**Hand-over note: customer visit, bedside lighting**

The customer fits out holiday flats and sells the same lamps in its shops. Bedside tables are too small for a lamp, and landlords won't open walls for wiring. They want a plug-in swing-arm wall lamp with a bare, upright bulb: muted blue-grey with a few warm metallic accents. Volume is 20,000 a year. Works cost should be 18 dollars or less without the bulb.

**What it must do**
- Fit a free strip of wall 100 mm wide and 220 mm high.
- Bring the centre of the lamp holder to any distance from 150 to 380 mm from the wall, straight in front of the fixing, and 350 mm to either side.
- Park along the wall, on either side, projecting 80 mm at most with the bulb in.
- Stay where it is put on a wall 5 degrees out of plumb, yet move with 1 to 5 N at the holder.
- Sag no more than 1 degree at full reach.
- Weigh 1 kg or less with the bulb, without the cord.

**What it must survive**
- 40 N on the arm at half its length, downwards or towards the wall.
- A 25 N sideways shove at the holder against the end of its travel.
- Guests who keep turning it. The wires run out of sight and must not wind up.

**What it must fit**
- The customer's own LED bulb: E26 cap, 64 mm across, 141 mm long. Guests may fit a 100 W filament lamp instead.
- A 120 V three-pin outlet (NEMA 5-15). Metal that can be touched must be earthed. The switch goes at the holder.
- UL 153.

One person must be able to hang it with a drill and a screwdriver, and no screw heads may show on the wall plate.

---

## Reach and parking decide the joints

The holder must cover a range of distances and still park within 80 mm of the wall.

| Layout | At the brief's limits | Result |
|---|---|---|
| One rigid arm, hinged at the wall | Straight in front, the holder has only one distance | Loses |
| Fixed inner arm, one elbow | A 185 mm arm square to the wall puts the elbow 223 mm out for good | Cannot park |
| Two arms, two vertical hinges | 127 to 428 mm in front, 390 mm to either side | Chosen |

The arms are 185 and 205 mm between axes. The root axis stands 38.5 mm from the wall, so the 64 mm bulb parks with 6.5 mm behind it. The cup's rim, 72 mm across, has 2.5 mm behind it and projects 74.5 mm. The outer arm runs 19 mm above the inner one, so the tubes pass each other.

Both axes are vertical, so on a plumb wall weight does not swing the arms. Friction only has to cover a leaning wall.

## Loads

- The head is about 0.18 kg and the outer tube 62 g, which puts 0.43 N m on the elbow. At full reach the root sees about 1.0 N m.
- 40 N at half length adds 40 × 0.195 = 7.8 N m at the root.
- 25 N at the holder puts 25 × 0.205 = 5.1 N m on the elbow's stop.

## A root that does not sag

One short pivot with 3.4 mm of bearing and 0.05 mm of play would tilt 0.84 degrees, nearly the whole allowance. I use three knuckles instead. The middle one turns on two hollow spigots whose bearings are 22.8 mm apart, so the same play gives 0.13 degrees. The 40 N case puts 8.8 / 0.0228 = 386 N on each spigot, about 13 MPa.

The middle knuckle is steel and the outer ones brass, greased. A 0.4 mm land round each spigot keeps the painted rims apart.

A coil spring under the top plug presses the lower land down: 120 N/mm × 2.5 mm = 300 N, with about 790 MPa in its 1.9 mm wire. With a friction coefficient of 0.15, the lower land and the spring's end hold 0.40 N m and the spigots 0.06 N m, together 0.46 N m at full reach. A wall 5 degrees out of plumb asks for only 1.0 × sin 5° = 0.09 N m, and 78 N would hold that. But then about 0.42 N at the holder would move the arm, less than half of the 1 N asked for.

## An elbow with nothing to adjust

A nut set by feel would vary from lamp to lamp and could work loose. Instead, a flanged nipple screws hard down on the lower body's stem, and the stem's 5.3 mm length fixes the height of a wave spring. The spring gives 110 N. Keeping the faces shut under the outer arm's weight takes 0.43 / 0.0081 = 53 N.

## Wires that cannot wind up

Three PTFE-insulated wires in a 4.8 mm glass-fibre sleeve run from the lower post through root, elbow, tubes and end block. The narrowest bore is 6 mm. Hardened 2 mm pins in arc grooves limit the root to 180 degrees and the elbow to 310. With the inner arm square to the wall, the elbow's stops leave 1.7 mm between cup and wall.

## Arm tubes

The weakest section is the thread root where the inner tube enters its knuckle. There 8.4 N m gives 204 MPa in a 10 × 1.5 tube of S355. A 1.0 mm wall would see about 370 MPa and yield. Solder stops the tubes from unscrewing when the outer arm hangs to one side.

## Getting it on the wall

A hidden bar takes two wall screws and carries two studs. The backplate hangs on these, and two ball nuts close it by hand. Pushing the parked arm towards the wall levers the plate over its rim: 40 × (195 − 43) / 43 = 141 N, or 71 N on each stud. Even if the bar's feet could tilt freely, it would see 167 MPa beside its central hole.

## Materials and processes at 20,000 a year

The cost aim settles the bodies. Casting them would take five more dies, and they would still need reaming and tapping. I turn them all from 17 mm bar. The two outer root knuckles are one part, and one plug closes all five end holes.

| Piece | Material | Process and what it asks |
|---|---|---|
| Backplate | Zinc | Die casting: draft, even wall, one slide for the cord hole |
| Mounting bar | Galvanised DX51D, 2 mm | Progressive die: one thickness, drawn collars for thread |
| Root knuckles, upper elbow, end block | Brass C360 | Turned, cross-drilled and tapped in a jig; stop grooves milled in all but the end block |
| Middle knuckle, lower elbow | Free-cutting steel | Turned and jig-drilled |
| Tubes | S355 | Sawn and threaded; the outer one cut flush with the elbow's bore |
| Pivot nipple, ball nuts | Brass C360 | Turned |
| Plugs | Brass C260 | Cold-headed, thread rolled |
| Collars | Zinc, brass-plated | Die casting: saddle open along the pull |
| Cup round the holder | DC01, 0.6 mm | Drawn in stages, side hole pierced afterwards |
| Friction spring | Spring steel, 1.9 mm wire | Coiled, ends closed and ground flat: its five turns then stack to 9.5 mm in the 10.4 mm under the plug, unground to 11.4 mm |

Pressed steel would also make the plate's outline, but its stud and earth bosses would have to be added. In the casting they come free.

Bought: switched E26 holder, bulb, cord with fused plug, cord bushing, wires, connectors, threaded lamp tube, nuts, washers, pins, wave spring, screws and anchors.

## Order of assembly

1. Screw and solder the posts into the root knuckles and the tubes into their bodies, in a jig. Cut the outer tube flush with the elbow's bore, then paint. Bond in the stop pins.
2. Grease the elbow, add outer arm, shims and wave spring, and tighten the nipple.
3. Slide the outer root knuckles onto the spigots, add the collars, and bolt the posts to the backplate with a feeler in the upper seam.
4. Fit the wired head and draw its wires through the arms. Fit cord, connectors and earth terminal.
5. Drop in the root's washer and spring, and close the five plugs.
6. On site: bar, lamp, ball nuts, bulb.

## Check against the brief

- **Wall strip:** met, 86 × 193 mm with the cord bushing.
- **Reach:** met, 127 to 428 mm in front and 390 mm to either side.
- **Parked depth:** met, 74.5 mm on both sides.
- **Staying put:** met by calculation at both joints, 0.46 N m against 0.09 at the root and about 0.2 N m against 0.43 × sin 5° = 0.04 at the elbow; grease and wear to be tested.
- **Hand force:** on a plumb wall, met by calculation at the root, 0.46 / 0.39 = 1.2 N at full reach and at most 0.46 / 0.1115 = 4.1 N with the holder 150 mm from the wall. The elbow needs about 1 N, right at the lower limit, to be tested. On a wall 5 degrees out of plumb, missed: downhill the root takes (0.46 − 0.09) / 0.39 = 0.95 N and the elbow about 0.8 N, so both springs must be stronger. On a plumb wall the root stays within 1 to 5 N only if the friction coefficient lies between 0.13 and 0.18. The 0.15 is a guess, so a trial must settle the spring's force. The spring also bends each post for good, with 300 × 0.0105 = 3.2 N m at the backplate's face: creep of the zinc to be tested.
- **Sag:** play and tube bending give about 0.3 degrees. The backplate's flexing is to be tested.
- **Mass:** estimated at 0.88 kg, to be weighed.
- **40 N:** the tube holds by calculation; bar, posts' clamping, backplate face and wall anchors to be tested. The root's two stop pins must share 1,180 N. One alone would dent its groove, so the error allowed between pins and grooves is to be worked out.
- **25 N shove:** 777 N on the elbow's pin, 216 MPa on the brass groove. The holder stands about 79 mm above the elbow's faces, so the shove also tips them with 2.0 N m. The spring holds 110 × 0.0081 = 0.9 N m, so they open until the stem binds. The load this puts on stem and web must be calculated before release. To be tested; much more will dent the groove.
- **Wires:** winding up is ruled out, as both joints have stops at each end. Their life under repeated twisting isn't shown: the wired arms need a cycling test.
- **Bulb, outlet and switch:** met, with an E26 holder, its own turn-knob switch and a 5-15P plug; the cup ends below the bulb's glass.
- **Colour:** met, blue-grey paint with brass trim.
- **Earthing and UL 153:** missed at the inner arm, which is earthed only through greased, spring-loaded faces. The rest is to be tested. Before release, a branch of the earth wire must be fixed to the lower elbow; room for it beside the sleeve, and for its terminal in the 2 mm above the plug, is to be worked out.
- **100 W lamp:** missed for now. Holder and wires suit it, but a hot bulb parked 6.5 mm from the wall, or swung to within 4 mm of it, is a real risk. To be tested. Before release, a wattage limiter behind the backplate must cut off any lamp too hot for the wall, at a limit found by test. That adds cost and leaves a 100 W lamp dark: does the customer accept it?
- **Hanging:** met, with drill, screwdriver and fingers; the plate shows two ball nuts and no screw heads.
- **Cost:** not costed; the 18 dollars must be checked against quotes before release. One bar diameter, shared plugs and stock tube serve it.

Two more points stay open. Once the inner arm leans more than about 1 degree from square to the wall, the wall and not the stop ends the elbow's swing on that side. With a rim narrower than the bulb, the glass would hit first there and could break. So the cup's rim has a radius of 36 mm, 4 mm more than the bulb, and meets the wall first. The bulb is widest about 95 mm above the rim, so the lead of 4 mm lasts up to 2.4 degrees of lean: to be tested with crooked bulbs. And more than about 2 N pressing down on the holder opens the elbow's faces until the stem binds, roughly 1 degree; how far the stronger wave spring must raise that is still to be settled.

The model does not yet have three things needed before release: the earth branch to the lower elbow, the wattage limiter and the stronger springs.

design.py (build123d, millimetres) builds the pieces and their assembly, and ends with product, the parts list, where each made piece names the folder of its shop programs. Its other words: bodies: what moves as one, the first standing still; joins: how the copies of a body hold; joints: a tree, each at 0 in the pose drawn; after: joints that move first; holds_by: the pair that keeps a setting, or hand, or load; stops: copies that meet at the end of a range; springs: their two ends; cables: drawn only; order: each copy with the way it comes from, and how far; show: about six seconds of the product at work; stands: false if it is held, hung or bolted down; mounted: what a wall, door or bench holds; yearly: how many are made in a year; spec: the ratings, loads, sizes and flows of such a product.

FILE: design.py
"""Swing-arm wall lamp. The wall is the plane y = 0.

The inner arm swings from side to side in a three-knuckle hinge on the backplate, and the outer arm turns on the elbow to either side.
"""
import math

from build123d import *


# Threads: major diameter, pitch
IPS = (10, 0.941)  # 1/8-27 IPS (NPSM) straight lamp pipe thread, major 9.91 to 10.08: tubes, nipples, socket cap
STUD = (4.17, 0.794)  # 8-32 fixture stud and earth screw
PLUG_THREAD = (12.7, 0.635)  # 1/2-40
PIVOT_THREAD = (7.94, 0.635)  # 5/16-40
KNOB_THREAD = (2.84, 0.706)  # 4-36 socket key
E26 = (26.2, 3.63)  # medium Edison screw

# Backplate
PLATE_W, PLATE_H, CORNER_W, CORNER_H = 86, 190, 21, 30
SKIRT_H, DRAFT, BEVEL_W, BEVEL_H = 16, 2, 10.5, 7
STEPS, STEP_W, STEP_H, STEP_DRAFT = 4, 3.5, 1.25, 6
PLATE_D = SKIRT_H + BEVEL_H + STEPS * STEP_H
STUD_Y = 46.5
CORD_Z, CORD_HOLE, CORD_FLATS = 8, 11.1, 10  # 7/16 inch hole with two flats, for a strain relief bushing

# Behind the backplate
WALL, FACE_T, STUD_HOLE, IPS_HOLE = 1.6, 2.5, 4.8, 10.6
BOSS_D, BOSS_MOUTH = 10, 6.8  # round each stud, down to the mounting bar
EARTH_X, EARTH_Y, EARTH_Z = 13, -34, 14
EARTH_MOUTH, EARTH_FLOOR, EARTH_HOLE_L = 4, 3.7, 10.5  # cored hole for a thread-forming 8-32 screw

# Mounting bar
BAR_L, BAR_W, BAR_T, BAR_CORNER_R = 160, 25, 2, 3
BAR_TOP, BAR_RISE, BAR_RAMP, BAR_BEND_R = 57, 4.5, 45, 2
BAR_COLLAR_H, BAR_HOLE, SCREW_Y, SCREW_HOLE = 1.2, 10, 70, 4.8
BAR_H = BAR_RISE + BAR_T

# Knuckles: root, elbow and end block come from one bar size
BODY_D, BODY_H, EDGE = 17, 19, 0.4
HALF = BODY_H / 2
MIDDLE_H = 18  # the root's turning barrel, with an open seam above and below

# Inside the knuckles
IPS_DRILL, DRILL_POINT, TAP_ROOM = 9.1, 118, 1.5
TAP_BLIND, TAP_THROUGH = 2.5, 1  # axis to the end of a side thread, beside a narrow and a wide bore
PLUG_BORE, PLUG_BORE_L, PLUG_TAP_L, PLUG_MOUTH = 12.1, 6, 5, 14.4
WIRE_BORE, SEAT_D, SEAT_MOUTH = 7.3, 9.5, 10.1
SPIGOT_D, SPIGOT_L, LEAD = SEAT_D - 0.05, 4, 0.3  # also the elbow's stem: a sliding fit in the reamed seat
BLOCK_TAP_L, BLOCK_GRIP = 5.5, 4

# Stops of root and elbow: a pin opposite the inner tube runs in an arc groove
PIN_D, PIN_L, PIN_R, PIN_HOLE, PIN_OUT = 2, 8, 6.6, 2.05, 1.8
GROOVE_W, GROOVE_H = 2.2, 2
ROOT_TRAVEL = 180  # from along the wall on the right to along the wall on the left
ELBOW_TRAVEL = 310  # from folded on one side, through straight, to folded on the other

# Inside the root
LAND_D, LAND_H = 11, 0.4  # thrust land round each spigot, which keeps the painted rims apart
LAND_Z = MIDDLE_H / 2 + LAND_H
POST_END = SEAT_D / 2  # from the axis: the posts end flush with the seats
COIL_D, COIL_WIRE, COIL_TURNS, COIL_FREE = 9, 1.9, 3, 12.9  # friction spring under the top plug, 300 N as fitted
WASHER_D, WASHER_HOLE, WASHER_T = 9, 4.3, 0.8  # ISO 7089 M4, between this spring and the upper spigot

# Inside the elbow
WEB = 2.8
SPRING_ID, SPRING_OD, SPRING_T, SPRING_TURNS, SHIM_T = 9.6, 11.8, 0.4, 5, 0.1
SPRING_FREE, SPRING_H = 3.3, 2.3  # 110 N: twice what keeps the faces shut under the outer arm's weight
STEM_L, STEM_TAP_L = WEB + SPRING_H + 2 * SHIM_T, 7  # the pivot nipple seats on the stem, whose length sets the spring
FLANGE_D, FLANGE_T, PIVOT_L, PIVOT_BORE, RELIEF_D, RELIEF_W = 11.5, 1.2, 6, 6, 7.15, 1.3
NOTCH_R, NOTCH_H = 5, 0.6  # two notches for a pin driver, clear of the wires

# Arms
INNER_ARM, OUTER_ARM = 185, 205  # between axes
ROOT_ANGLE, ELBOW_ANGLE = 3, 64  # inner arm to wall, outer arm to inner arm
TUBE_D = 10
TUBE_WALL, TUBE_END, TUBE_THREAD_L = 1.5, 4, 5  # it ends TUBE_END from each axis

# Brass trim
PLUG_D, PLUG_T, PLUG_R = 15.5, 1.5, 1
PLUG_L, SLOT_W, SLOT_H = 4, 1.5, 0.7  # shank and screwdriver slot
PLUG_BLANK = PLUG_THREAD[0] - 0.65 * PLUG_THREAD[1]
COLLAR_D, COLLAR_T, COLLAR_R, COLLAR_DRAFT, SADDLE_H = 19, 4, 0.6, 3, 2
BALL_D, BALL_Z, NECK_D = 9, 5, 6.5
BALL_DRILL, BALL_DRILL_L, BALL_TAP_L = 3.4, 7.6, 6.3

# Cup: the middle of its wall as (radius, height) from the floor to the rolled rim, and the radii of its bends
CUP_T = 0.6
CUP_LINE = [(0, CUP_T / 2), (13, CUP_T / 2), (18, 5), (21.5, 41), (23.5, 42), (23.5, 61.5), (35.7, 61.5), (35.7, 57)]
CUP_BENDS = [3, 3, 1.8, 1.8, 2.8, 2.8]  # the rim is rolled down in the die, tumbled, and open below; it meets the wall before the bulb
KNOB_Z, KNOB_HOLE, KNOB_ANGLE = 28, 8, 38  # the knob is behind the cup

# Bought parts
BULB_D, BULB_L, CAP_L, GLASS_T, STEM_H, FILAMENTS = 64, 141, 26, 0.8, 75, 4
SOCKET_D, SOCKET_H, CONTACT_Z = 31, 65, 45
ENTRY_D, ENTRY_L, SWITCH_Z, TERMINAL_Y, SPINDLE_END, KEY_L = 15, 9, 20, 8, 16.5, 5  # inside the socket
NIPPLE_L, NUT_AF, NUT_T, LOCK_D, LOCK_T = 14.3, 14.3, 3, 15, 0.6
STUD_L, SCREW_D, SCREW_L, ANCHOR_D, ANCHOR_L = 28.6, 4.2, 32, 6, 35
EARTH_L, EARTH_LOCK_D = 9.5, 8  # earth screw and its washer
RING_D, RING_HOLE, RING_T, BARREL_D, SLEEVE_X, SLEEVE_L = 8.5, 4.3, 0.8, 4, 7.8, 10.5  # ring terminal
SPLICE_D, SPLICE_L, CRIMP_D, CRIMP_BORE = 5, 24, 3.4, 1.7  # butt connectors
LEAD_D, LOOM_D = 1.9, 4.8  # 18 AWG PTFE fixture wire, and the sleeve round three of them
BUSH_D, BUSH_T, BUSH_NECK, BUSH_L, CORD_W, CORD_T = 13, 3, 2, 8, 7.2, 2.9
MAINS_W, MAINS_T, MAINS_L, BLADE_PITCH, BLADE_Y, PRONG_Y = 26, 27, 46, 12.7, 5.2, -6.7  # NEMA 5-15P plug

# Places
PLATE_Z = 360  # middle of the backplate above the floor
ROOT_Y = -(PLATE_D + COLLAR_T - SADDLE_H + BODY_D / 2)
MIDDLE_Z = LAND_Z - HALF  # the middle knuckle is pressed down on the lower one, and has 0.2 of play above
COIL_Z = LAND_Z + SPIGOT_L + WASHER_T
COIL_L = BODY_H + HALF - PLUG_L - MIDDLE_Z - COIL_Z  # as fitted
SQUARE, STRAIGHT = 90 - ROOT_ANGLE, 180 - ELBOW_ANGLE  # the turns that set the inner arm square to the wall, and the arms in line
ROOT_RANGE = [SQUARE - ROOT_TRAVEL / 2, SQUARE + ROOT_TRAVEL / 2]
ELBOW_RANGE = [STRAIGHT - ELBOW_TRAVEL / 2, STRAIGHT + ELBOW_TRAVEL / 2]
SOCKET_Z = CUP_T + LOCK_T  # toothed washers on both sides of the cup's floor lock and earth socket, cup and end block
SPLICE_X, SPLICE_Y, SPLICE_Z = (-16, -24), -52, 12  # behind the backplate
MAINS_X, MAINS_Y = 245, -20

UP = (Align.CENTER, Align.CENTER, Align.MIN)
DOWN = (Align.CENTER, Align.CENTER, Align.MAX)


def tan(degrees):
    return math.tan(math.radians(degrees))


def polar(r, degrees):
    return r * math.cos(math.radians(degrees)), r * math.sin(math.radians(degrees))


def octagon(inset, z):
    """The backplate's outline, drawn in by inset, at z from the wall."""
    x, y = PLATE_W / 2, PLATE_H / 2
    right = [(x - CORNER_W, -y), (x, CORNER_H - y), (x, y - CORNER_H), (x - CORNER_W, y)]
    with BuildSketch(Plane.XY.offset(z)) as outline:
        Polygon(*right, *[(-a, -b) for a, b in right], align=None)
        if inset:
            offset(amount=-inset, kind=Kind.INTERSECTION)
    return outline.sketch


def cord_seat():
    """The hole with two flats that the bushing snaps into, through the bottom of the skirt."""
    with BuildPart() as seat:
        with BuildSketch(Plane.XZ.offset(PLATE_H / 2)):
            with Locations((0, CORD_Z)):
                Circle(CORD_HOLE / 2)
                Rectangle(CORD_HOLE, CORD_FLATS, mode=Mode.INTERSECT)
        extrude(amount=-2 * WALL)
    return seat.part


def plate_body():
    skirt = SKIRT_H * tan(DRAFT)
    with BuildPart() as body:
        extrude(octagon(0, 0), SKIRT_H, taper=DRAFT)
        extrude(octagon(skirt, SKIRT_H), BEVEL_H, taper=math.degrees(math.atan2(BEVEL_W, BEVEL_H)))
        for i in range(STEPS):
            extrude(octagon(skirt + BEVEL_W + i * STEP_W, SKIRT_H + BEVEL_H + i * STEP_H), STEP_H, taper=STEP_DRAFT)
    return body.part


def plate_hollow():
    """The room behind the backplate: it follows skirt and bevel, and runs smoothly under the steps."""
    skirt_h = SKIRT_H - WALL / 2
    skirt = WALL + skirt_h * tan(DRAFT)
    with BuildPart() as hollow:
        extrude(octagon(WALL, 0), skirt_h, taper=DRAFT)
        extrude(octagon(skirt, skirt_h), BEVEL_H, taper=math.degrees(math.atan2(BEVEL_W, BEVEL_H)))
        extrude(octagon(skirt + BEVEL_W, skirt_h + BEVEL_H), PLATE_D - FACE_T - skirt_h - BEVEL_H,
                taper=math.degrees(math.atan2(STEP_W, STEP_H)))
        fillet(hollow.edges() - hollow.edges().group_by(Axis.Z)[0], WALL / 2)
    return hollow.part


def make_backplate():
    with BuildPart() as plate:
        add(plate_body())
        add([plate_hollow(), cord_seat()], mode=Mode.SUBTRACT)
        for x, y, z in ((0, STUD_Y, BAR_H), (0, -STUD_Y, BAR_H), (EARTH_X, EARTH_Y, EARTH_Z)):
            height = PLATE_D - FACE_T - z
            with Locations((x, y, z)):
                Cone(BOSS_D / 2, BOSS_D / 2 + height * tan(DRAFT), height, align=UP)
            fillet(plate.edges(Select.LAST).sort_by(Axis.Z)[-1], WALL / 2)
        with Locations((0, 0, BAR_H)), GridLocations(0, 2 * STUD_Y, 1, 2):
            Cone(BOSS_MOUTH / 2, STUD_HOLE / 2, PLATE_D - BAR_H, align=UP, mode=Mode.SUBTRACT)
        with Locations((EARTH_X, EARTH_Y, EARTH_Z)):  # the earth screw forms its thread in this cored hole
            Cone(EARTH_MOUTH / 2, EARTH_FLOOR / 2, EARTH_HOLE_L, align=UP, mode=Mode.SUBTRACT)
        with GridLocations(0, 2 * BODY_H, 1, 2):
            Hole(IPS_HOLE / 2)
    return plate.part


def make_mounting_bar():
    foot, low, high = BAR_TOP + BAR_RISE / tan(BAR_RAMP), BAR_T / 2, BAR_RISE + BAR_T / 2
    with BuildPart() as bar:
        with BuildSketch(Plane.YZ):
            with BuildLine():
                FilletPolyline((-BAR_L / 2, low), (-foot, low), (-BAR_TOP, high), (BAR_TOP, high), (foot, low), (BAR_L / 2, low),
                               radius=BAR_BEND_R + BAR_T / 2)
            trace(line_width=BAR_T)
        extrude(amount=BAR_W / 2, both=True)
        fillet([e for e in bar.edges().filter_by(Axis.Z) if abs(e.center().Y) > SCREW_Y], BAR_CORNER_R)
        with Locations(Plane.XY.offset(BAR_H)), GridLocations(0, 2 * STUD_Y, 1, 2):  # drawn and tapped collars
            Cylinder((STUD[0] + BAR_T) / 2, BAR_COLLAR_H, align=UP)
            Hole(STUD[0] / 2)
        with GridLocations(0, 2 * SCREW_Y, 1, 2):
            Hole(SCREW_HOLE / 2)
        Hole(BAR_HOLE / 2)
    return bar.part


def knuckle(tap_end, height=BODY_H):
    """A length of bar about z, with the tapped side hole for a tube or post on +x."""
    drill_end = tap_end - TAP_ROOM
    with BuildPart() as body:
        Cylinder(BODY_D / 2, height)
        chamfer(body.edges().filter_by(GeomType.CIRCLE), EDGE)
        with BuildSketch():
            Polygon((drill_end - IPS_DRILL / 2 / tan(DRILL_POINT / 2), 0), (BODY_D, 0), (BODY_D, IPS[0] / 2), (tap_end, IPS[0] / 2),
                    (tap_end, IPS_DRILL / 2), (drill_end, IPS_DRILL / 2), align=None)
        revolve(axis=Axis.X, mode=Mode.SUBTRACT)
    return body.part


def plug_seat(depth=PLUG_BORE_L):
    """The tapped wiring hole in a knuckle's lower end."""
    with BuildPart() as seat:
        with Locations((0, 0, -HALF)):
            Cylinder(PLUG_BORE / 2, depth, align=UP)
            Cylinder(PLUG_THREAD[0] / 2, PLUG_TAP_L, align=UP)
            Cone(PLUG_MOUTH / 2, 0, PLUG_MOUTH / 2, align=UP)
    return seat.part


def groove_end(travel):
    """The angle from +x to the middle of each round end of a stop groove."""
    return travel / 2 - math.degrees((GROOVE_W - PIN_D) / 2 / PIN_R)


def seat_knuckle(plug_bore_l, travel):
    """A knuckle with a reamed seat and a stop groove in its upper end, and a wiring hole in its lower end."""
    end = groove_end(travel)
    with BuildPart() as body:
        add(knuckle(TAP_THROUGH))
        add(plug_seat(plug_bore_l), mode=Mode.SUBTRACT)
        with Locations((0, 0, HALF)):
            CounterSinkHole(SEAT_D / 2, SEAT_MOUTH / 2, counter_sink_angle=90)
        with BuildSketch(Plane.XY.offset(HALF)):
            SlotArc(CenterArc((0, 0), PIN_R, -end, 2 * end, mode=Mode.PRIVATE), GROOVE_W)
        extrude(amount=GROOVE_H, dir=(0, 0, -1), mode=Mode.SUBTRACT)
    return body.part


def make_root_knuckle():
    return seat_knuckle(PLUG_BORE_L, ROOT_TRAVEL)


def make_middle_knuckle():
    """Both ends are alike: a thrust land, a hollow spigot that turns in a root knuckle, and the hole of a stop pin."""
    with BuildPart() as body:
        add(knuckle(TAP_BLIND, MIDDLE_H))
        for end in (Plane.XY.offset(LAND_Z), Plane.XY.offset(-LAND_Z).reverse()):
            with Locations(end):
                Cylinder(LAND_D / 2, LAND_H, align=DOWN)
                Cylinder(SPIGOT_D / 2, SPIGOT_L, align=UP)
                with Locations((-PIN_R, 0)):
                    Cylinder(PIN_HOLE / 2, PIN_L - PIN_OUT, align=DOWN, mode=Mode.SUBTRACT)
        Hole(WIRE_BORE / 2)
        rims = body.edges().group_by(Axis.Z)
        chamfer(rims[0] + rims[-1], LEAD)  # leads into the seats, and spares the cord
    return body.part


def make_friction_spring():
    return ring(COIL_D, COIL_D - 2 * COIL_WIRE, COIL_L)


def make_lower_elbow():
    with BuildPart() as body:
        add(knuckle(TAP_BLIND))
        add(plug_seat(), mode=Mode.SUBTRACT)
        with Locations((0, 0, HALF)):
            Cylinder(SPIGOT_D / 2, STEM_L, align=UP)
        chamfer(body.edges().sort_by(Axis.Z)[-1], LEAD / 2)
        Hole(WIRE_BORE / 2)
        with Locations((0, 0, HALF + STEM_L)):
            Cylinder(PIVOT_THREAD[0] / 2, STEM_TAP_L, align=DOWN, mode=Mode.SUBTRACT)
        with Locations((-PIN_R, 0, HALF)):
            Cylinder(PIN_HOLE / 2, PIN_L - PIN_OUT, align=DOWN, mode=Mode.SUBTRACT)
    return body.part


def make_upper_elbow():
    """Built with its bearing face up, and fitted upside down."""
    return seat_knuckle(BODY_H - WEB, ELBOW_TRAVEL)


def make_end_block():
    with BuildPart() as body:
        add(knuckle(TAP_THROUGH))
        add(plug_seat(), mode=Mode.SUBTRACT)
        Hole(IPS_DRILL / 2)
        with Locations((0, 0, HALF)):
            Cylinder(IPS[0] / 2, BLOCK_TAP_L, align=DOWN, mode=Mode.SUBTRACT)
    return body.part


def make_pivot_nipple():
    with BuildPart() as nipple:
        Cylinder(FLANGE_D / 2, FLANGE_T, align=DOWN)
        Cylinder(RELIEF_D / 2, RELIEF_W, align=UP)
        with Locations((0, 0, PIVOT_L)):
            Cylinder(PIVOT_THREAD[0] / 2, PIVOT_L - RELIEF_W, align=DOWN)
        chamfer(nipple.edges().sort_by(Axis.Z)[-1], EDGE)
        Hole(PIVOT_BORE / 2)
        chamfer(nipple.edges().filter_by(GeomType.CIRCLE).group_by(SortBy.RADIUS)[0], LEAD)  # spares the cord
        with BuildSketch(Plane.XY.offset(-FLANGE_T)), PolarLocations(0, 2):
            SlotCenterPoint((FLANGE_D / 2, 0), (NOTCH_R, 0), SLOT_W)
        extrude(amount=NOTCH_H, mode=Mode.SUBTRACT)
    return nipple.part


def pipe(d, length):
    with BuildPart() as tube:
        Cylinder(d / 2, length, align=UP)
        chamfer(tube.edges().filter_by(GeomType.CIRCLE), EDGE)
        Hole(d / 2 - TUBE_WALL)
        chamfer(tube.edges().filter_by(GeomType.CIRCLE).group_by(SortBy.RADIUS)[0], LEAD)  # spares the cord
    return tube.part


def make_inner_tube():
    return pipe(TUBE_D, INNER_ARM - 2 * TUBE_END)


def make_outer_tube():
    with BuildPart() as tube:
        add(pipe(TUBE_D, OUTER_ARM - 2 * TUBE_END))
        with Locations((0, 0, -TUBE_END)):  # cut flush with the elbow's bore after soldering, and deburred
            Cylinder(PLUG_BORE / 2, BODY_H, rotation=(0, 90, 0), mode=Mode.SUBTRACT)
    return tube.part


def make_plug():
    with BuildPart() as plug:
        Cylinder(PLUG_D / 2, PLUG_T, align=UP)
        fillet(plug.edges().sort_by(Axis.Z)[-1], PLUG_R)
        Cylinder(PLUG_BLANK / 2, PLUG_L, align=DOWN)
        with Locations((0, 0, -PLUG_L)):
            Cylinder(PLUG_THREAD[0] / 2, PLUG_L - PLUG_THREAD[1], align=UP)
        chamfer(plug.edges().sort_by(Axis.Z)[0], EDGE)
        with Locations((0, 0, PLUG_T)):
            Box(2 * PLUG_D, SLOT_W, SLOT_H, align=DOWN, mode=Mode.SUBTRACT)
    return plug.part


def make_collar():
    with BuildPart() as collar:
        with BuildSketch():
            Circle(COLLAR_D / 2)
            Circle(IPS_HOLE / 2, mode=Mode.SUBTRACT)
        extrude(amount=COLLAR_T, taper=COLLAR_DRAFT)
        fillet(collar.edges().group_by(Axis.Z)[-1].sort_by(SortBy.RADIUS)[-1], COLLAR_R)
        with Locations((0, 0, COLLAR_T - SADDLE_H + BODY_D / 2)):  # saddle for the knuckle
            Cylinder(BODY_D / 2, 2 * COLLAR_D, rotation=(90, 0, 0), mode=Mode.SUBTRACT)
    return collar.part


def make_ball_nut():
    with BuildPart() as nut:
        Cylinder(NECK_D / 2, BALL_Z, align=UP)
        with Locations((0, 0, BALL_Z)):
            Sphere(BALL_D / 2)
        Cylinder(BALL_DRILL / 2, BALL_DRILL_L, align=UP, mode=Mode.SUBTRACT)
        Cylinder(STUD[0] / 2, BALL_TAP_L, align=UP, mode=Mode.SUBTRACT)
    return nut.part


def cup_wall(line=CUP_LINE, bends=CUP_BENDS):
    with BuildPart() as wall:
        with BuildSketch(Plane.XZ):
            with BuildLine():
                FilletPolyline(line, radius=bends)
            trace(line_width=CUP_T)
        revolve(axis=Axis.Z)
    return wall.part


def make_cup():
    with BuildPart() as cup:
        add(cup_wall())
        Hole(IPS_HOLE / 2)
        with Locations(Plane.YZ.shift_origin((0, 0, SOCKET_Z + KNOB_Z))):
            Cylinder(KNOB_HOLE / 2, SOCKET_D, align=UP, mode=Mode.SUBTRACT)
    return cup.part


# Bought parts


def make_nipple():
    return pipe(IPS[0], NIPPLE_L)


def make_lock_nut():
    with BuildPart() as nut:
        with BuildSketch():
            RegularPolygon(NUT_AF / 2, 6, major_radius=False)
            Circle(IPS[0] / 2, mode=Mode.SUBTRACT)
        extrude(amount=NUT_T)
    return nut.part


def tooth_washer(d, hole):
    with BuildPart() as washer:
        with BuildSketch():
            Circle(d / 2)
            Circle(hole / 2, mode=Mode.SUBTRACT)
            with PolarLocations(hole / 2, 10):
                Rectangle(2, hole / 9, mode=Mode.SUBTRACT)
        extrude(amount=LOCK_T)
    return washer.part


def make_lock_washer():
    return tooth_washer(LOCK_D, IPS_HOLE)


def make_earth_washer():
    return tooth_washer(EARTH_LOCK_D, RING_HOLE)


def make_earth_terminal():
    with BuildPart() as terminal:
        with BuildSketch():
            Circle(RING_D / 2)
            Rectangle(SLEEVE_X - 0.2, 3.4, align=(Align.MIN, Align.CENTER))
            Circle(RING_HOLE / 2, mode=Mode.SUBTRACT)
        extrude(amount=RING_T)
        with BuildSketch(Plane.YZ.offset(SLEEVE_X - 0.8)), Locations((0, BARREL_D / 2)):  # crimp barrel
            Circle(BARREL_D / 2)
            Circle(BARREL_D / 2 - RING_T, mode=Mode.SUBTRACT)
        extrude(amount=4.8)
    return terminal.part

def make_earth_sleeve():
    with BuildPart() as sleeve:
        with BuildSketch(Plane.YZ.offset(SLEEVE_X)), Locations((0, BARREL_D / 2)):
            Circle(BARREL_D / 2 + 0.45)
            Circle(BARREL_D / 2 + 0.03, mode=Mode.SUBTRACT)
        extrude(amount=SLEEVE_L)
    return sleeve.part


def make_pin():
    with BuildPart() as pin:
        with BuildSketch(Plane.XZ):  # with the lead at z = 0
            Polygon((0, 0), (PIN_D / 2 - 0.1, 0), (PIN_D / 2, 0.35), (PIN_D / 2, PIN_L), (0, PIN_L), align=None)
        revolve(axis=Axis.Z)
    return pin.part


def ring(d, hole, height):
    with BuildPart() as part:
        Cylinder(d / 2, height, align=UP)
        Hole(hole / 2)
    return part.part


def make_wave_spring():
    return ring(SPRING_OD, SPRING_ID, SPRING_H)


def make_thrust_washer():
    return ring(SPRING_OD, SPRING_ID, SHIM_T)


def make_seat_washer():
    return ring(WASHER_D, WASHER_HOLE, WASHER_T)


def make_splice_barrel():
    return Pos(0, 0, SPLICE_L / 4) * ring(CRIMP_D, CRIMP_BORE, SPLICE_L / 2)


def make_splice_sleeve():
    return ring(SPLICE_D, CRIMP_D, SPLICE_L)

def pan_screw(d, length, point):
    with BuildPart() as screw:
        Cylinder(4, 3, align=UP)
        fillet(screw.edges().sort_by(Axis.Z)[-1], 1.4)
        Cylinder(d / 2, length, align=DOWN)
        chamfer(screw.edges().sort_by(Axis.Z)[0], point)
        with Locations((0, 0, 3)):  # cross recess
            Box(4.4, 1, 2, align=DOWN, mode=Mode.SUBTRACT)
            Box(1, 4.4, 2, align=DOWN, mode=Mode.SUBTRACT)
    return screw.part


def make_stud():
    return pan_screw(STUD[0], STUD_L, 0.4)


def make_earth_screw():
    return pan_screw(STUD[0], EARTH_L, 0.4)


def make_wall_screw():
    return pan_screw(SCREW_D, SCREW_L, 1.7)


def make_anchor():
    with BuildPart() as anchor:
        Cylinder(ANCHOR_D / 2, ANCHOR_L, align=DOWN)
        chamfer(anchor.edges().sort_by(Axis.Z)[0], 0.6)
        Hole(SCREW_D / 2)
    return anchor.part


def make_bushing():
    with BuildPart() as bushing:
        with BuildSketch(Plane.XZ):  # neck in the wall, and the barb behind it
            r = CORD_HOLE / 2
            Polygon((0, 0), (0, -BUSH_L), (r - 0.9, -BUSH_L), (r + 0.5, -BUSH_NECK), (r - 0.1, -BUSH_NECK), (r - 0.1, 0), align=None)
        revolve(axis=Axis.Z)
        Box(BUSH_D, CORD_FLATS - 0.2, 20, mode=Mode.INTERSECT)
        Cylinder(BUSH_D / 2, BUSH_T, align=UP)
        fillet(bushing.edges().sort_by(Axis.Z)[-1], 0.8)
        with BuildSketch():
            SlotOverall(CORD_W, CORD_T)
        extrude(amount=10, both=True, mode=Mode.SUBTRACT)
        Box(BUSH_D, 0.3, 10, align=DOWN, mode=Mode.SUBTRACT)  # split between the halves
    return bushing.part


def make_socket_body():
    r, shell = SOCKET_D / 2, E26[0] / 2 + 0.4
    with BuildPart() as body:
        with BuildSketch(Plane.XZ):  # cap with its wiring room, switch block, and skirt round the screw shell
            Polygon((ENTRY_D / 2, 0), (9, 0), (9, 5), (r, 11), (r, SOCKET_H), (shell - 0.3, SOCKET_H), (shell - 0.3, SOCKET_H - 1),
                    (shell, SOCKET_H - 1), (shell, CONTACT_Z - 1), (0, CONTACT_Z - 1), (0, SWITCH_Z), (r - 2, SWITCH_Z),
                    (r - 2, 12), (r - 5, ENTRY_L), (ENTRY_D / 2, ENTRY_L), align=None)
        revolve(axis=Axis.Z)
        with Locations(Plane.YZ.shift_origin((0, 0, KNOB_Z))):
            Cylinder(2.55, SOCKET_D, align=UP, mode=Mode.SUBTRACT)
    return body.part


def make_socket_shell():
    with BuildPart() as shell:
        with Locations((0, 0, SOCKET_H - 1)):
            Cylinder(E26[0] / 2 + 0.4, SOCKET_H - CONTACT_Z, align=DOWN)
            Hole(E26[0] / 2)
    return shell.part


def make_socket_tongue():
    with BuildPart() as tongue:
        Box(12, 6, 1, align=DOWN)
    return tongue.part


def make_terminal():
    with BuildPart() as head:
        Cylinder(3.5, 2.5, align=DOWN)
        with Locations((0, 0, -2.5)):
            Box(7, 1, 1.6, mode=Mode.SUBTRACT)
    return head.part


def make_socket_earth():
    with BuildPart() as bush:  # the cap's threaded bush, with its earth screw
        Cylinder(ENTRY_D / 2, ENTRY_L + 1, align=UP)
        Hole(IPS[0] / 2)
        with Locations((-TERMINAL_Y, 0, ENTRY_L)):
            Cylinder(2.4, 3, align=UP)
    return bush.part


def make_spindle():
    with BuildPart() as spindle:
        Cylinder(2.5, SPINDLE_END - KEY_L, align=UP)
        Cylinder(KNOB_THREAD[0] / 2, SPINDLE_END, align=UP)
    return spindle.part


def make_knob():
    with BuildPart() as knob:
        Cylinder(2.4, 11, align=UP)
        with BuildSketch(Plane.XY.offset(11)):
            Circle(4.5)
            with PolarLocations(4.7, 16):  # flutes
                Circle(0.6, mode=Mode.SUBTRACT)
        extrude(amount=8)
        Cylinder(KNOB_THREAD[0] / 2, KEY_L + 1, align=UP, mode=Mode.SUBTRACT)
    return knob.part


def make_bulb_cap():
    r = E26[0] / 2
    with BuildPart() as cap:
        with BuildSketch(Plane.XZ):  # centre contact, insulator and screw shell
            Polygon((0, 0), (4, 0), (5, 1.2), (7, 1.2), (r - 1, 4.5), (r, 6), (r, CAP_L), (0, CAP_L), align=None)
        revolve(axis=Axis.Z)
        add(bulb_seal(), mode=Mode.SUBTRACT)
    return cap.part


def bulb_seal():
    """The beaded end of the glass, which is cemented into the cap."""
    with BuildPart() as seal:
        with Locations((0, 0, CAP_L)):
            Cone(E26[0] / 2 - 0.5, E26[0] / 2 - 1.5, 4, align=DOWN)
    return seal.part


def make_bulb_glass():
    r, neck = BULB_D / 2, E26[0] / 2
    with BuildPart() as glass:
        with BuildSketch(Plane.XZ):
            with BuildLine():
                dome = CenterArc((0, BULB_L - r), r, 90, -101)
                FilletPolyline(dome @ 1, (neck + 3.5, CAP_L + 3), (neck - 1, CAP_L), radius=6)
                Polyline((neck - 1, CAP_L), (0, CAP_L), dome @ 0)
            make_face()
        revolve(axis=Axis.Z)
        offset(amount=-GLASS_T, openings=glass.faces().sort_by(Axis.Z)[0])
        with BuildSketch(Plane.XZ.shift_origin((0, 0, CAP_L))):  # stem: flare, pinch and rod
            Polygon((0, 0), (9, 0), (4.5, 6), (4.5, 20), (1.5, 23), (1.5, STEM_H), (0, STEM_H), align=None)
        revolve(axis=Axis.Z)
        add(bulb_seal())
        with Locations((0, 0, CAP_L + 12)):  # exhaust tube, which ends inside the cap
            Cylinder(1.2, CAP_L, align=DOWN, mode=Mode.SUBTRACT)
            Cylinder(0.8, 10, rotation=(90, 0, 0), mode=Mode.SUBTRACT)
        add(make_bulb_filaments(), mode=Mode.SUBTRACT)
    return glass.part


def make_bulb_filaments():
    with BuildPart() as filaments:
        with Locations((0, 0, CAP_L + STEM_H)):  # support wires on the stem's top
            Cylinder(5, 1, align=UP)
            with PolarLocations(3.6, FILAMENTS), Locations(Pos(0, 0, 0.5) * Rot(0, -8, 0)):
                Cylinder(1, 54, align=DOWN)
        with Locations((0, 0, CAP_L + 20)), PolarLocations(2, FILAMENTS), Locations(Rot(0, 72, 0)):  # leads, fused into the pinch
            Cylinder(0.4, 9.5, align=UP)
    return filaments.part


def make_mains_plug():
    with BuildPart() as body:
        for z, wide, thick in ((0, MAINS_W, MAINS_T), (5, MAINS_W, MAINS_T), (26, CORD_W + 7, CORD_T + 5), (MAINS_L, CORD_W + 2, CORD_T + 2)):
            with BuildSketch(Plane.XY.offset(z)):
                RectangleRounded(wide, thick, 0.3 * thick)
        loft(ruled=True)
    return body.part


def make_mains_blades():
    with BuildPart() as blades:
        for x in (-BLADE_PITCH / 2, BLADE_PITCH / 2):
            with BuildSketch(Plane.YZ.offset(x).shift_origin((x, BLADE_Y, 0))):
                Rectangle(6.35, 17.5, align=(Align.CENTER, Align.MAX))
                with Locations((0, -11.7)):
                    Circle(1.6, mode=Mode.SUBTRACT)
            extrude(amount=0.76, both=True)
        with Locations((0, PRONG_Y)):  # earth prong
            Cylinder(4.75 / 2, 20.6, align=DOWN)
        fillet(blades.edges().sort_by(Axis.Z)[0], 1.9)
    return blades.part


# Frames: each knuckle's +x points along its tube
FLIP, ALONG_X = Rot(180, 0, 0), Rot(0, 90, 0)
ON_WALL = Pos(0, 0, PLATE_Z) * Rot(90, 0, 0)
ROOT = Pos(0, ROOT_Y, PLATE_Z)
INNER = ROOT * Pos(0, 0, MIDDLE_Z) * Rot(0, 0, -ROOT_ANGLE)
ELBOW = INNER * Pos(INNER_ARM, 0, 0) * Rot(0, 0, 180)
OUTER = ELBOW * Pos(0, 0, BODY_H) * Rot(0, 0, ELBOW_ANGLE)
PIVOT = ELBOW * Pos(0, 0, HALF + STEM_L) * FLIP
BLOCK = OUTER * Pos(OUTER_ARM, 0, 0) * Rot(0, 0, 180)
CUP = BLOCK * Pos(0, 0, HALF + LOCK_T) * Rot(0, 0, KNOB_ANGLE)
SOCKET = CUP * Pos(0, 0, SOCKET_Z)
SWITCH = SOCKET * Pos(0, 0, KNOB_Z) * ALONG_X
BULB = SOCKET * Pos(0, 0, CONTACT_Z)
BUSHING = ON_WALL * Pos(0, CORD_Z * tan(DRAFT) - PLATE_H / 2, CORD_Z) * Rot(90 - DRAFT, 0, 0)
EARTH = ON_WALL * Pos(EARTH_X, EARTH_Y, EARTH_Z) * FLIP * Rot(0, 0, 90)
MAINS = Pos(MAINS_X, MAINS_Y, MAINS_T / 2) * Rot(0, -90, 0) * Rot(0, 0, 90)
POSTS = [ON_WALL * Pos(0, side * BODY_H, 0) for side in (1, -1)]
STUDS = [ON_WALL * Pos(0, side * STUD_Y, 0) for side in (1, -1)]
SCREWS = [ON_WALL * Pos(0, side * SCREW_Y, 0) for side in (1, -1)]
SPLICES = [ON_WALL * Pos(x, SPLICE_Y, SPLICE_Z) * Rot(-90, 0, 0) for x in SPLICE_X]

if __name__ == "__main__":
    root_knuckle, plug, nipple, terminal = make_root_knuckle(), make_plug(), make_nipple(), make_terminal()
    collar, washer, nut, ball_nut = make_collar(), make_lock_washer(), make_lock_nut(), make_ball_nut()
    stud, screw, anchor = make_stud(), make_wall_screw(), make_anchor()
    pin, shim, barrel, sleeve = make_pin(), make_thrust_washer(), make_splice_barrel(), make_splice_sleeve()
    assembly = Compound(children=[
        ON_WALL * make_backplate(),  # Backplate-1
        ON_WALL * make_mounting_bar(),  # Mounting bar-1
        *[at * anchor for at in SCREWS],  # Wall anchor
        *[at * Pos(0, 0, BAR_T) * screw for at in SCREWS],  # Wall screw
        *[at * Pos(0, 0, BAR_RISE) * FLIP * stud for at in STUDS],  # Stud screw
        *[at * Pos(0, 0, PLATE_D) * ball_nut for at in STUDS],  # Ball nut
        *[at * Pos(0, 0, PLATE_D) * collar for at in POSTS],  # Collar
        *[at * Pos(0, 0, -ROOT_Y - POST_END - NIPPLE_L) * nipple for at in POSTS],  # Nipple
        *[at * Pos(0, 0, PLATE_D - FACE_T) * FLIP * washer for at in POSTS],  # Lock washer
        *[at * Pos(0, 0, PLATE_D - FACE_T - LOCK_T) * FLIP * nut for at in POSTS],  # Lock nut
        BUSHING * make_bushing(),  # Cord bushing-1
        EARTH * make_earth_terminal(),  # Earth terminal-1
        EARTH * make_earth_sleeve(),  # Earth sleeve-1
        EARTH * Pos(0, 0, RING_T) * make_earth_washer(),  # Earth washer-1
        EARTH * Pos(0, 0, RING_T + LOCK_T) * make_earth_screw(),  # Earth screw-1
        *[at * barrel for at in SPLICES],  # Splice barrel
        *[at * sleeve for at in SPLICES],  # Splice sleeve
        ROOT * Pos(0, 0, BODY_H) * Rot(0, 0, 90) * FLIP * root_knuckle,  # Root knuckle-1
        ROOT * Pos(0, 0, -BODY_H) * Rot(0, 0, 90) * root_knuckle,  # Root knuckle-2
        INNER * make_middle_knuckle(),  # Middle knuckle-1
        INNER * Pos(TUBE_END, 0, 0) * ALONG_X * make_inner_tube(),  # Inner tube-1
        ELBOW * make_lower_elbow(),  # Lower elbow-1
        ELBOW * Pos(-PIN_R, 0, HALF + PIN_OUT - PIN_L) * pin,  # Pin-1
        INNER * Pos(-PIN_R, 0, LAND_Z + PIN_OUT - PIN_L) * pin,  # Pin-2
        INNER * FLIP * Pos(-PIN_R, 0, LAND_Z + PIN_OUT - PIN_L) * pin,  # Pin-3
        INNER * Pos(0, 0, LAND_Z + SPIGOT_L) * make_seat_washer(),  # Seat washer-1
        INNER * Pos(0, 0, COIL_Z) * make_friction_spring(),  # Friction spring-1
        OUTER * FLIP * make_upper_elbow(),  # Upper elbow-1
        *[PIVOT * Pos(0, 0, z) * shim for z in (SHIM_T + SPRING_H, 0)],  # Thrust washer
        PIVOT * Pos(0, 0, SHIM_T) * make_wave_spring(),  # Wave spring-1
        PIVOT * make_pivot_nipple(),  # Pivot nipple-1
        OUTER * Pos(TUBE_END, 0, 0) * ALONG_X * make_outer_tube(),  # Outer tube-1
        BLOCK * make_end_block(),  # End block-1
        ROOT * Pos(0, 0, BODY_H + HALF) * plug,  # Plug-1
        ROOT * Pos(0, 0, -BODY_H - HALF) * FLIP * plug,  # Plug-2
        ELBOW * Pos(0, 0, -HALF) * FLIP * plug,  # Plug-3
        OUTER * Pos(0, 0, HALF) * plug,  # Plug-4
        BLOCK * Pos(0, 0, -HALF) * FLIP * plug,  # Plug-5
        BLOCK * Pos(0, 0, HALF - BLOCK_GRIP) * nipple,  # Nipple-3
        CUP * make_cup(),  # Cup-1
        CUP * Pos(0, 0, CUP_T) * washer,  # Lock washer-3
        BLOCK * Pos(0, 0, HALF) * washer,  # Lock washer-4
        SOCKET * make_socket_body(),  # Socket body-1
        SOCKET * make_socket_shell(),  # Socket shell-1
        BULB * make_socket_tongue(),  # Socket tongue-1
        SOCKET * Pos(0, TERMINAL_Y, SWITCH_Z) * terminal,  # Live terminal-1
        SOCKET * Pos(0, -TERMINAL_Y, SWITCH_Z) * terminal,  # Neutral terminal-1
        SOCKET * make_socket_earth(),  # Socket earth-1
        SWITCH * make_spindle(),  # Switch spindle-1
        SWITCH * Pos(0, 0, SPINDLE_END - KEY_L) * make_knob(),  # Switch knob-1
        BULB * make_bulb_cap(),  # Bulb cap-1
        BULB * make_bulb_glass(),  # Bulb glass-1
        BULB * make_bulb_filaments(),  # Bulb filaments-1
        MAINS * make_mains_plug(),  # Mains plug-1
        MAINS * make_mains_blades(),  # Mains blades-1
    ])


def point(frame, x=0, y=0, z=0):
    return [round(v, 3) for v in (frame * Pos(x, y, z)).position]


def way(frame, x=0, y=0, z=0):
    return [round(v, 5) for v in (frame * Pos(x, y, z)).position - frame.position]


def thread(size, male, start, end):
    """A thread between two heights on the z axis, or between two points."""
    start, end = ([0, 0, p] if isinstance(p, (int, float)) else p for p in (start, end))
    return {"male": male, "d": size[0], "pitch": size[1], "from": start, "to": end}


def made(folder, material, finish, *threads):
    return {"folder": folder, "material": material, "finish": finish, "threads": list(threads)}


def bought(name, material, finish, grams, *threads):
    return {"bought": name, "material": material, "finish": finish, "grams": grams, "threads": list(threads)}


def tube_threads(arm):
    length = arm - 2 * TUBE_END
    return thread(IPS, True, 0, TUBE_THREAD_L), thread(IPS, True, length, length - TUBE_THREAD_L)


def put(*copies, side=None, travel=30):
    return {"put": list(copies), "from": side, "travel": travel} if side else {"put": list(copies)}


PAINT, CORD = "#68808f paint", "#b08a5a plastic"
BRASS, STEEL, PIPE = "brass C360", "free-cutting steel 11SMnPb30", "structural steel S355"
SIDE_BLIND, SIDE_THROUGH = (thread(IPS, False, [BODY_D / 2, 0, 0], [end, 0, 0]) for end in (TAP_BLIND, TAP_THROUGH))
PLUG_SEAT = thread(PLUG_THREAD, False, -HALF, PLUG_TAP_L - HALF)
LAMP_SOCKET = "turn-knob switch lamp holder E26, 1/8 IPS cap with earth terminal, 250 V 250 W"
LAMP_BULB = "LED filament lamp bulb ST64 E26, 4 W, 450 lm, 120 V"
MAINS_CORD = "NEMA mains plug 5-15P with 5 A fuse, 1.8 m flat cord SPT-1 18/3, 7 A"
RING_TERMINAL = "crimp ring terminal M4, blue, 1.5-2.5 mm2"
SPLICE = "insulated crimp butt connector, red, 22-18 AWG, 600 V"
SOCKET_PARTS = ["Socket body-1", "Socket shell-1", "Socket tongue-1", "Live terminal-1", "Neutral terminal-1", "Socket earth-1"]
BULB_PARTS = ["Bulb cap-1", "Bulb glass-1", "Bulb filaments-1"]
ABOVE, BELOW, FRONT, BEHIND = [0, 0, 1], [0, 0, -1], [0, -1, 0], [0, 1, 0]
CORD_SPLIT = ["frame", point(BUSHING, z=-2 * BUSH_L), ABOVE]
EARTH_CRIMP = point(EARTH, SLEEVE_X + 4, 0, BARREL_D / 2)
ARM_ROUTE = [  # lower post, root, inner tube, elbow, outer tube, end block, socket nipple
    ["frame", point(POSTS[1], z=-ROOT_Y - POST_END - NIPPLE_L), FRONT],
    ["frame", point(POSTS[1], z=-ROOT_Y - POST_END), FRONT],
    ["frame", point(ROOT, z=POST_END - BODY_H), ABOVE],
    ["inner arm", point(INNER, z=-TUBE_END), ABOVE],
    ["inner arm", point(INNER, TUBE_END), way(INNER, 1)],
    ["inner arm", point(ELBOW, TUBE_END), way(INNER, 1)],
    ["inner arm", point(ELBOW, z=TUBE_END), ABOVE],
    ["outer arm", point(PIVOT, z=-FLANGE_T), ABOVE],
    ["outer arm", point(OUTER, PLUG_BORE / 2), way(OUTER, 1)],
    ["outer arm", point(BLOCK, TUBE_END), way(OUTER, 1)],
    ["outer arm", point(BLOCK, z=TUBE_END), ABOVE],
    ["outer arm", point(BLOCK, z=HALF - BLOCK_GRIP + NIPPLE_L), ABOVE]]

product = {
    "name": "Swing-arm wall lamp",
    "yearly": 20000,
    "pieces": {
        "Backplate": made("backplate", "zinc", PAINT),
        "Mounting bar": made("mounting_bar", "galvanised steel DX51D", "zinc steel",
                             *[thread(STUD, False, [0, y, BAR_RISE], [0, y, BAR_H + BAR_COLLAR_H]) for y in (STUD_Y, -STUD_Y)]),
        "Ball nut": made("ball_nut", BRASS, "brass", thread(STUD, False, 0, BALL_TAP_L)),
        "Collar": made("collar", "zinc", "brass"),
        "Root knuckle": made("root_knuckle", BRASS, PAINT, SIDE_THROUGH, PLUG_SEAT),
        "Middle knuckle": made("middle_knuckle", STEEL, PAINT, SIDE_BLIND),  # it runs in the brass root knuckles, greased
        "Friction spring": made("friction_spring", "spring steel", "bright steel"),
        "Lower elbow": made("lower_elbow", STEEL, PAINT, SIDE_BLIND, PLUG_SEAT,  # the brass upper elbow runs on it, greased
                            thread(PIVOT_THREAD, False, HALF + STEM_L, HALF + STEM_L - STEM_TAP_L)),
        "Upper elbow": made("upper_elbow", BRASS, PAINT, SIDE_THROUGH, PLUG_SEAT),
        "End block": made("end_block", BRASS, PAINT, SIDE_THROUGH, PLUG_SEAT, thread(IPS, False, HALF, HALF - BLOCK_TAP_L)),
        "Pivot nipple": made("pivot_nipple", BRASS, "brass", thread(PIVOT_THREAD, True, PIVOT_L, RELIEF_W)),
        "Inner tube": made("inner_tube", PIPE, PAINT, *tube_threads(INNER_ARM)),
        "Outer tube": made("outer_tube", PIPE, PAINT, *tube_threads(OUTER_ARM)),
        "Plug": made("plug", "brass C260", "brass", thread(PLUG_THREAD, True, -PLUG_L, -PLUG_THREAD[1])),
        "Cup": made("cup", "steel DC01", PAINT),
        "Nipple": bought("threaded lamp tube 1/8 IPS x 14.3, zinc plated steel", "steel", "zinc steel", 4, thread(IPS, True, 0, NIPPLE_L)),
        "Lock nut": bought("thin lock nut 1/8 IPS, hexagon 14.3, 3 thick", "steel", "zinc steel", 2, thread(IPS, False, 0, NUT_T)),
        "Lock washer": bought("internal tooth lock washer 1/8 IPS", "spring steel", "zinc steel", 0.4),
        "Pin": bought(f"hardened dowel pin {PIN_D} m6 x {PIN_L}, steel, ISO 8734", "hardened steel, 60 HRC", "ground steel", 0.2),
        "Wave spring": bought(f"crest-to-crest wave spring {SPRING_ID} x {SPRING_OD}, {SPRING_TURNS} turns of {SPRING_T} with 3.5 waves, "
                              f"free height {SPRING_FREE}, 110 N at {SPRING_H}", "spring steel", "bright steel", 0.6),
        "Thrust washer": bought(f"hardened shim ring {SPRING_ID} x {SPRING_OD} x {SHIM_T}", "spring steel", "bright steel", 0.03),
        "Seat washer": {"bought": "ISO7089 M4"},
        "Stud screw": bought("pan head machine screw 8-32 x 1-1/8, cross recess", "steel", "zinc steel", 3.5, thread(STUD, True, 0, -STUD_L)),
        "Wall screw": {"bought": f"TAPPING {SCREW_D}x{SCREW_L}"},
        "Wall anchor": bought("nylon wall anchor 6 x 35", "PA6", "grey plastic", 0.6),
        "Cord bushing": bought(f"strain relief bushing, hole {CORD_HOLE} x {CORD_FLATS}, flat cord {CORD_W} x {CORD_T}", "PA6", "black plastic", 1),
        "Earth screw": bought("thread-forming pan head screw 8-32 x 3/8, cross recess", "steel", "zinc steel", 1.6,
                              thread((STUD[0], -STUD[1]), True, 0, -EARTH_L)),
        "Earth washer": bought("internal tooth lock washer no. 8", "spring steel", "zinc steel", 0.1),
        "Earth terminal": bought(RING_TERMINAL, "copper, tinned", "tin", 0.74),
        "Earth sleeve": bought(RING_TERMINAL, "PVC", "blue plastic", 0.09),
        "Splice barrel": bought(SPLICE, "copper, tinned", "tin", 0.7),
        "Splice sleeve": bought(SPLICE, "PA6", "red plastic", 0.3),
        "Socket body": bought(LAMP_SOCKET, "bakelite", "#33221a plastic", 30),
        "Socket shell": bought(LAMP_SOCKET, "aluminium", "aluminium", 2, thread(E26, False, CONTACT_Z, SOCKET_H - 1)),
        "Socket tongue": bought(LAMP_SOCKET, "brass", "brass", 0.6),
        "Live terminal": bought(LAMP_SOCKET, "brass", "brass", 1),

        "Neutral terminal": bought(LAMP_SOCKET, "brass", "nickel", 1),
        "Socket earth": bought(LAMP_SOCKET, "brass", "brass", 8, thread(IPS, False, 0, ENTRY_L + 1)),
        "Switch spindle": bought(LAMP_SOCKET, "steel", "zinc steel", 2, thread(KNOB_THREAD, True, SPINDLE_END, SPINDLE_END - KEY_L)),
        "Switch knob": bought("socket turn knob 4-36", "bakelite", "black plastic", 1.2, thread(KNOB_THREAD, False, 0, KEY_L + 1)),
        "Bulb cap": bought(LAMP_BULB, "brass", "nickel", 10, thread(E26, True, CAP_L - 4, 6)),
        "Bulb glass": bought(LAMP_BULB, "glass", "clear", 43),
        "Bulb filaments": bought(LAMP_BULB, "glass", "#ffc23a plastic", 1),
        "Mains plug": bought(MAINS_CORD, "PVC", CORD, 20),
        "Mains blades": bought(MAINS_CORD, "brass", "brass", 7),
    },

    "bodies": {
        "frame": ["Backplate-1"],
        "inner arm": ["Middle knuckle-1", "Inner tube-1", "Lower elbow-1", "Pin-1", "Pin-2", "Pin-3", "Seat washer-1", "Plug-3",
                      "Pivot nipple-1", "Wave spring-1", "Thrust washer-2"],
        "outer arm": ["Upper elbow-1", "Outer tube-1", "End block-1", "Plug-4", "Plug-5", "Nipple-3", "Cup-1", "Lock washer-3",
                      "Lock washer-4", "Thrust washer-1", *SOCKET_PARTS, *BULB_PARTS],
        "knob": ["Switch spindle-1", "Switch knob-1"],
    },
    "joins": [
        # Posts and tubes are screwed in, soft-soldered in a jig with the axes square, and then painted.
        # The threads carry the bending, and the solder the twist
        ["Nipple-1", "Root knuckle-1", "solder"],
        ["Nipple-2", "Root knuckle-2", "solder"],
        ["Inner tube-1", "Middle knuckle-1", "solder"],
        ["Inner tube-1", "Lower elbow-1", "solder"],
        ["Outer tube-1", "Upper elbow-1", "solder"],
        ["Outer tube-1", "End block-1", "solder"],
        ["Cord bushing-1", "Backplate-1", "snap"],
        # Anaerobic compound holds the stop pins, and locks both ends of the socket's nipple against a tight bulb
        ["Pin-1", "Lower elbow-1", "glue"],
        ["Pin-2", "Middle knuckle-1", "glue"],
        ["Pin-3", "Middle knuckle-1", "glue"],
        ["Nipple-3", "End block-1", "glue"],
        ["Nipple-3", "Socket earth-1", "glue"],
    ],
    "joints": [
        # The two spigots carry the arms' overhang; the friction spring presses the lower land on its knuckle, so the arm stays set
        {"name": "root", "type": "hinge", "on": "frame", "moves": "inner arm", "at": point(ROOT), "axis": BELOW,
         "range": ROOT_RANGE, "after": {"elbow": STRAIGHT}, "holds_by": ["Middle knuckle-1", "Root knuckle-2"]},
        # Greased steel on brass, pressed together by the wave spring: about 1 N at the socket swings the arm.
        # With the inner arm square to the wall, its stops keep the cup off the backplate and the wall
        {"name": "elbow", "type": "hinge", "on": "inner arm", "moves": "outer arm", "at": point(OUTER), "axis": ABOVE,
         "range": ELBOW_RANGE, "after": {"root": SQUARE}, "holds_by": ["Lower elbow-1", "Upper elbow-1"]},
        # The socket's own cam and leaf click on or off at each quarter turn, clockwise only
        {"name": "switch", "type": "hinge", "on": "outer arm", "moves": "knob", "at": point(SWITCH), "axis": way(SWITCH, z=-1),
         "holds_by": ["Switch spindle-1", "Socket body-1"]},
    ],
    "stops": [
        *[{"joint": "root", "at": end, "between": pair} for end in ROOT_RANGE
          for pair in (["Pin-2", "Root knuckle-1"], ["Pin-3", "Root knuckle-2"])],
        *[{"joint": "elbow", "at": end, "between": ["Pin-1", "Upper elbow-1"]} for end in ELBOW_RANGE],
    ],
    "springs": [{"copy": "Friction spring-1", "from": ["inner arm", point(INNER, z=COIL_Z)], "to": ["frame", point(INNER, z=COIL_Z + COIL_L)]}],
    "cables": [
        {"d": 4, "finish": CORD, "through": [
            ["frame", point(MAINS, z=MAINS_L), way(MAINS, z=1)],
            ["frame", point(ON_WALL, 153, -342, CORD_Z), [-0.6, 0, 0.8]],
            ["frame", point(ON_WALL, 106, -272, CORD_Z), [-0.6, 0, 0.8]],
            ["frame", point(ON_WALL, 31, -178, CORD_Z), [-0.6, 0, 0.8]],
            ["frame", point(BUSHING, z=BUSH_T), ABOVE],
            CORD_SPLIT]},
        # Its live and neutral cores end in the splices, and its earth core in the ring terminal on the backplate
        *[{"d": CORD_T, "finish": CORD, "through": [CORD_SPLIT, ["frame", point(at), ABOVE], ["frame", point(at, z=SPLICE_L / 3), ABOVE]]}
          for at in SPLICES],
        {"d": 2.5, "finish": "green plastic", "through": [CORD_SPLIT, ["frame", EARTH_CRIMP, ABOVE]]},
        # Three fixture wires go on to the socket: live to the brass screw, neutral to the nickel one, earth to the cap
        *[{"d": LEAD_D, "finish": finish, "through": [
            ["frame", point(at, z=2 * SPLICE_L / 3), ABOVE],
            ["frame", point(at, z=SPLICE_L), ABOVE],
            *ARM_ROUTE,
            ["outer arm", point(SOCKET, 0, side * TERMINAL_Y, SWITCH_Z - 2.5), ABOVE]]}
          for at, side, finish in zip(SPLICES, (1, -1), ("black PTFE", "white PTFE"))],
        {"d": LEAD_D, "finish": "green and yellow PTFE", "through": [
            ["frame", EARTH_CRIMP, BELOW],
            ["frame", point(STUDS[1], 0, -18, 12), [-1, 0, 0]],
            ["frame", point(STUDS[1], -10, 0, 12), ABOVE],
            *ARM_ROUTE,
            ["outer arm", point(SOCKET, -TERMINAL_Y, 0, ENTRY_L + 3), BELOW]]},
        # Together they are 4.1 across, and lie in a glass-fibre sleeve that turns freely in root and elbow; all on one centre line
        {"d": LOOM_D, "finish": "white glass-fibre sleeve", "through": ARM_ROUTE},
    ],
    "order": [
        {"group": "upper post", "steps": [put("Root knuckle-1"), put("Nipple-1", side=BEHIND)]},
        {"group": "lower post", "steps": [put("Root knuckle-2"), put("Nipple-2", side=BEHIND)]},
        {"group": "outer arm", "steps": [
            put("Outer tube-1"), put("Upper elbow-1", side=way(OUTER, -1)), put("End block-1", side=way(OUTER, 1))]},
        {"group": "arms", "steps": [
            put("Middle knuckle-1"), put("Inner tube-1", side=way(INNER, 1)), put("Lower elbow-1", side=way(INNER, 1)),
            put("Pin-1", "Pin-2", side=ABOVE), put("Pin-3", side=BELOW), put("@outer arm", side=ABOVE),
            put("Thrust washer-1", side=ABOVE), put("Wave spring-1", side=ABOVE), put("Thrust washer-2", side=ABOVE),
            put("Pivot nipple-1", side=ABOVE),  # tightened to 1 N m
            put("@upper post", side=ABOVE), put("@lower post", side=BELOW), put("Collar-1", "Collar-2", side=BEHIND)]},
        # The socket is wired and closed on the bench
        {"group": "head", "steps": [
            put(*SOCKET_PARTS, "Switch spindle-1"), put("Nipple-3", side=BELOW), put("Lock washer-3", side=BELOW),
            put("Cup-1", side=BELOW, travel=70), put("Lock washer-4", side=BELOW), put("Switch knob-1", side=way(SWITCH, z=1))]},
        {"group": "lamp", "steps": [
            # The spigots line up the root knuckles, and a feeler in the upper seam sets their play, while the nuts are tightened
            put("Backplate-1"), put("@arms", side=FRONT),
            put("Lock washer-1", "Lock washer-2", side=BEHIND), put("Lock nut-1", "Lock nut-2", side=BEHIND),
            # A dummy bulb cap drives the head to 1.5 N m, its wires hanging from the end block; they are then drawn through the arms
            put("@head", side=ABOVE),
            put("Cord bushing-1", side=way(BUSHING, z=1)),
            put("Splice barrel-1", "Splice sleeve-1", side=BEHIND), put("Splice barrel-2", "Splice sleeve-2", side=BEHIND),
            put("Earth terminal-1", "Earth sleeve-1", side=BEHIND), put("Earth washer-1", side=BEHIND), put("Earth screw-1", side=BEHIND),
            put("Seat washer-1", side=ABOVE), put("Friction spring-1", side=ABOVE),  # the top plug, screwed home, loads the spring
            put("Plug-1", "Plug-4", side=ABOVE), put("Plug-2", "Plug-3", "Plug-5", side=BELOW)]},
        {"group": "bar", "steps": [put("Mounting bar-1"), put("Stud screw-1", "Stud screw-2", side=BEHIND, travel=40)]},
        put("Wall anchor-1", "Wall anchor-2"), put("@bar", side=FRONT), put("Wall screw-1", "Wall screw-2", side=FRONT, travel=40),
        put("@lamp", side=FRONT, travel=50), put("Ball nut-1", "Ball nut-2", side=FRONT),
        put(*BULB_PARTS, side=ABOVE),
        put("Mains plug-1", "Mains blades-1", side=ABOVE),  # moulded on the cord, which goes in with the bushing
    ],
    "show": [
        {"move": {"switch": 90}, "seconds": 0.4},
        {"light": True, "seconds": 0.4},
        {"move": {"root": SQUARE, "elbow": STRAIGHT}, "seconds": 1.3},
        {"move": {"root": ROOT_RANGE[1], "elbow": ELBOW_RANGE[1]}, "seconds": 1.5},
        {"move": {"root": ROOT_RANGE[0], "elbow": ELBOW_RANGE[0]}, "seconds": 2.2},
        {"move": {"root": 0, "elbow": 0}, "seconds": 0.7},
    ],
    "stands": False,
    "mounted": ["Mounting bar-1", "Wall anchor-1", "Wall anchor-2", "Wall screw-1", "Wall screw-2"],
    "spec": {"volts": 120, "watts": 100, "mates": [["Socket shell-1", "E26"]],
             # Four times the lamp's weight at the elbow, four times the outer arm's under the socket, and a hand's pull at the elbow
             "loads": [{"on": "Lower elbow-1", "newtons": 35, "way": BELOW}, {"on": "End block-1", "newtons": 10, "way": BELOW},
                       {"on": "Lower elbow-1", "newtons": 50, "way": FRONT}]},
}
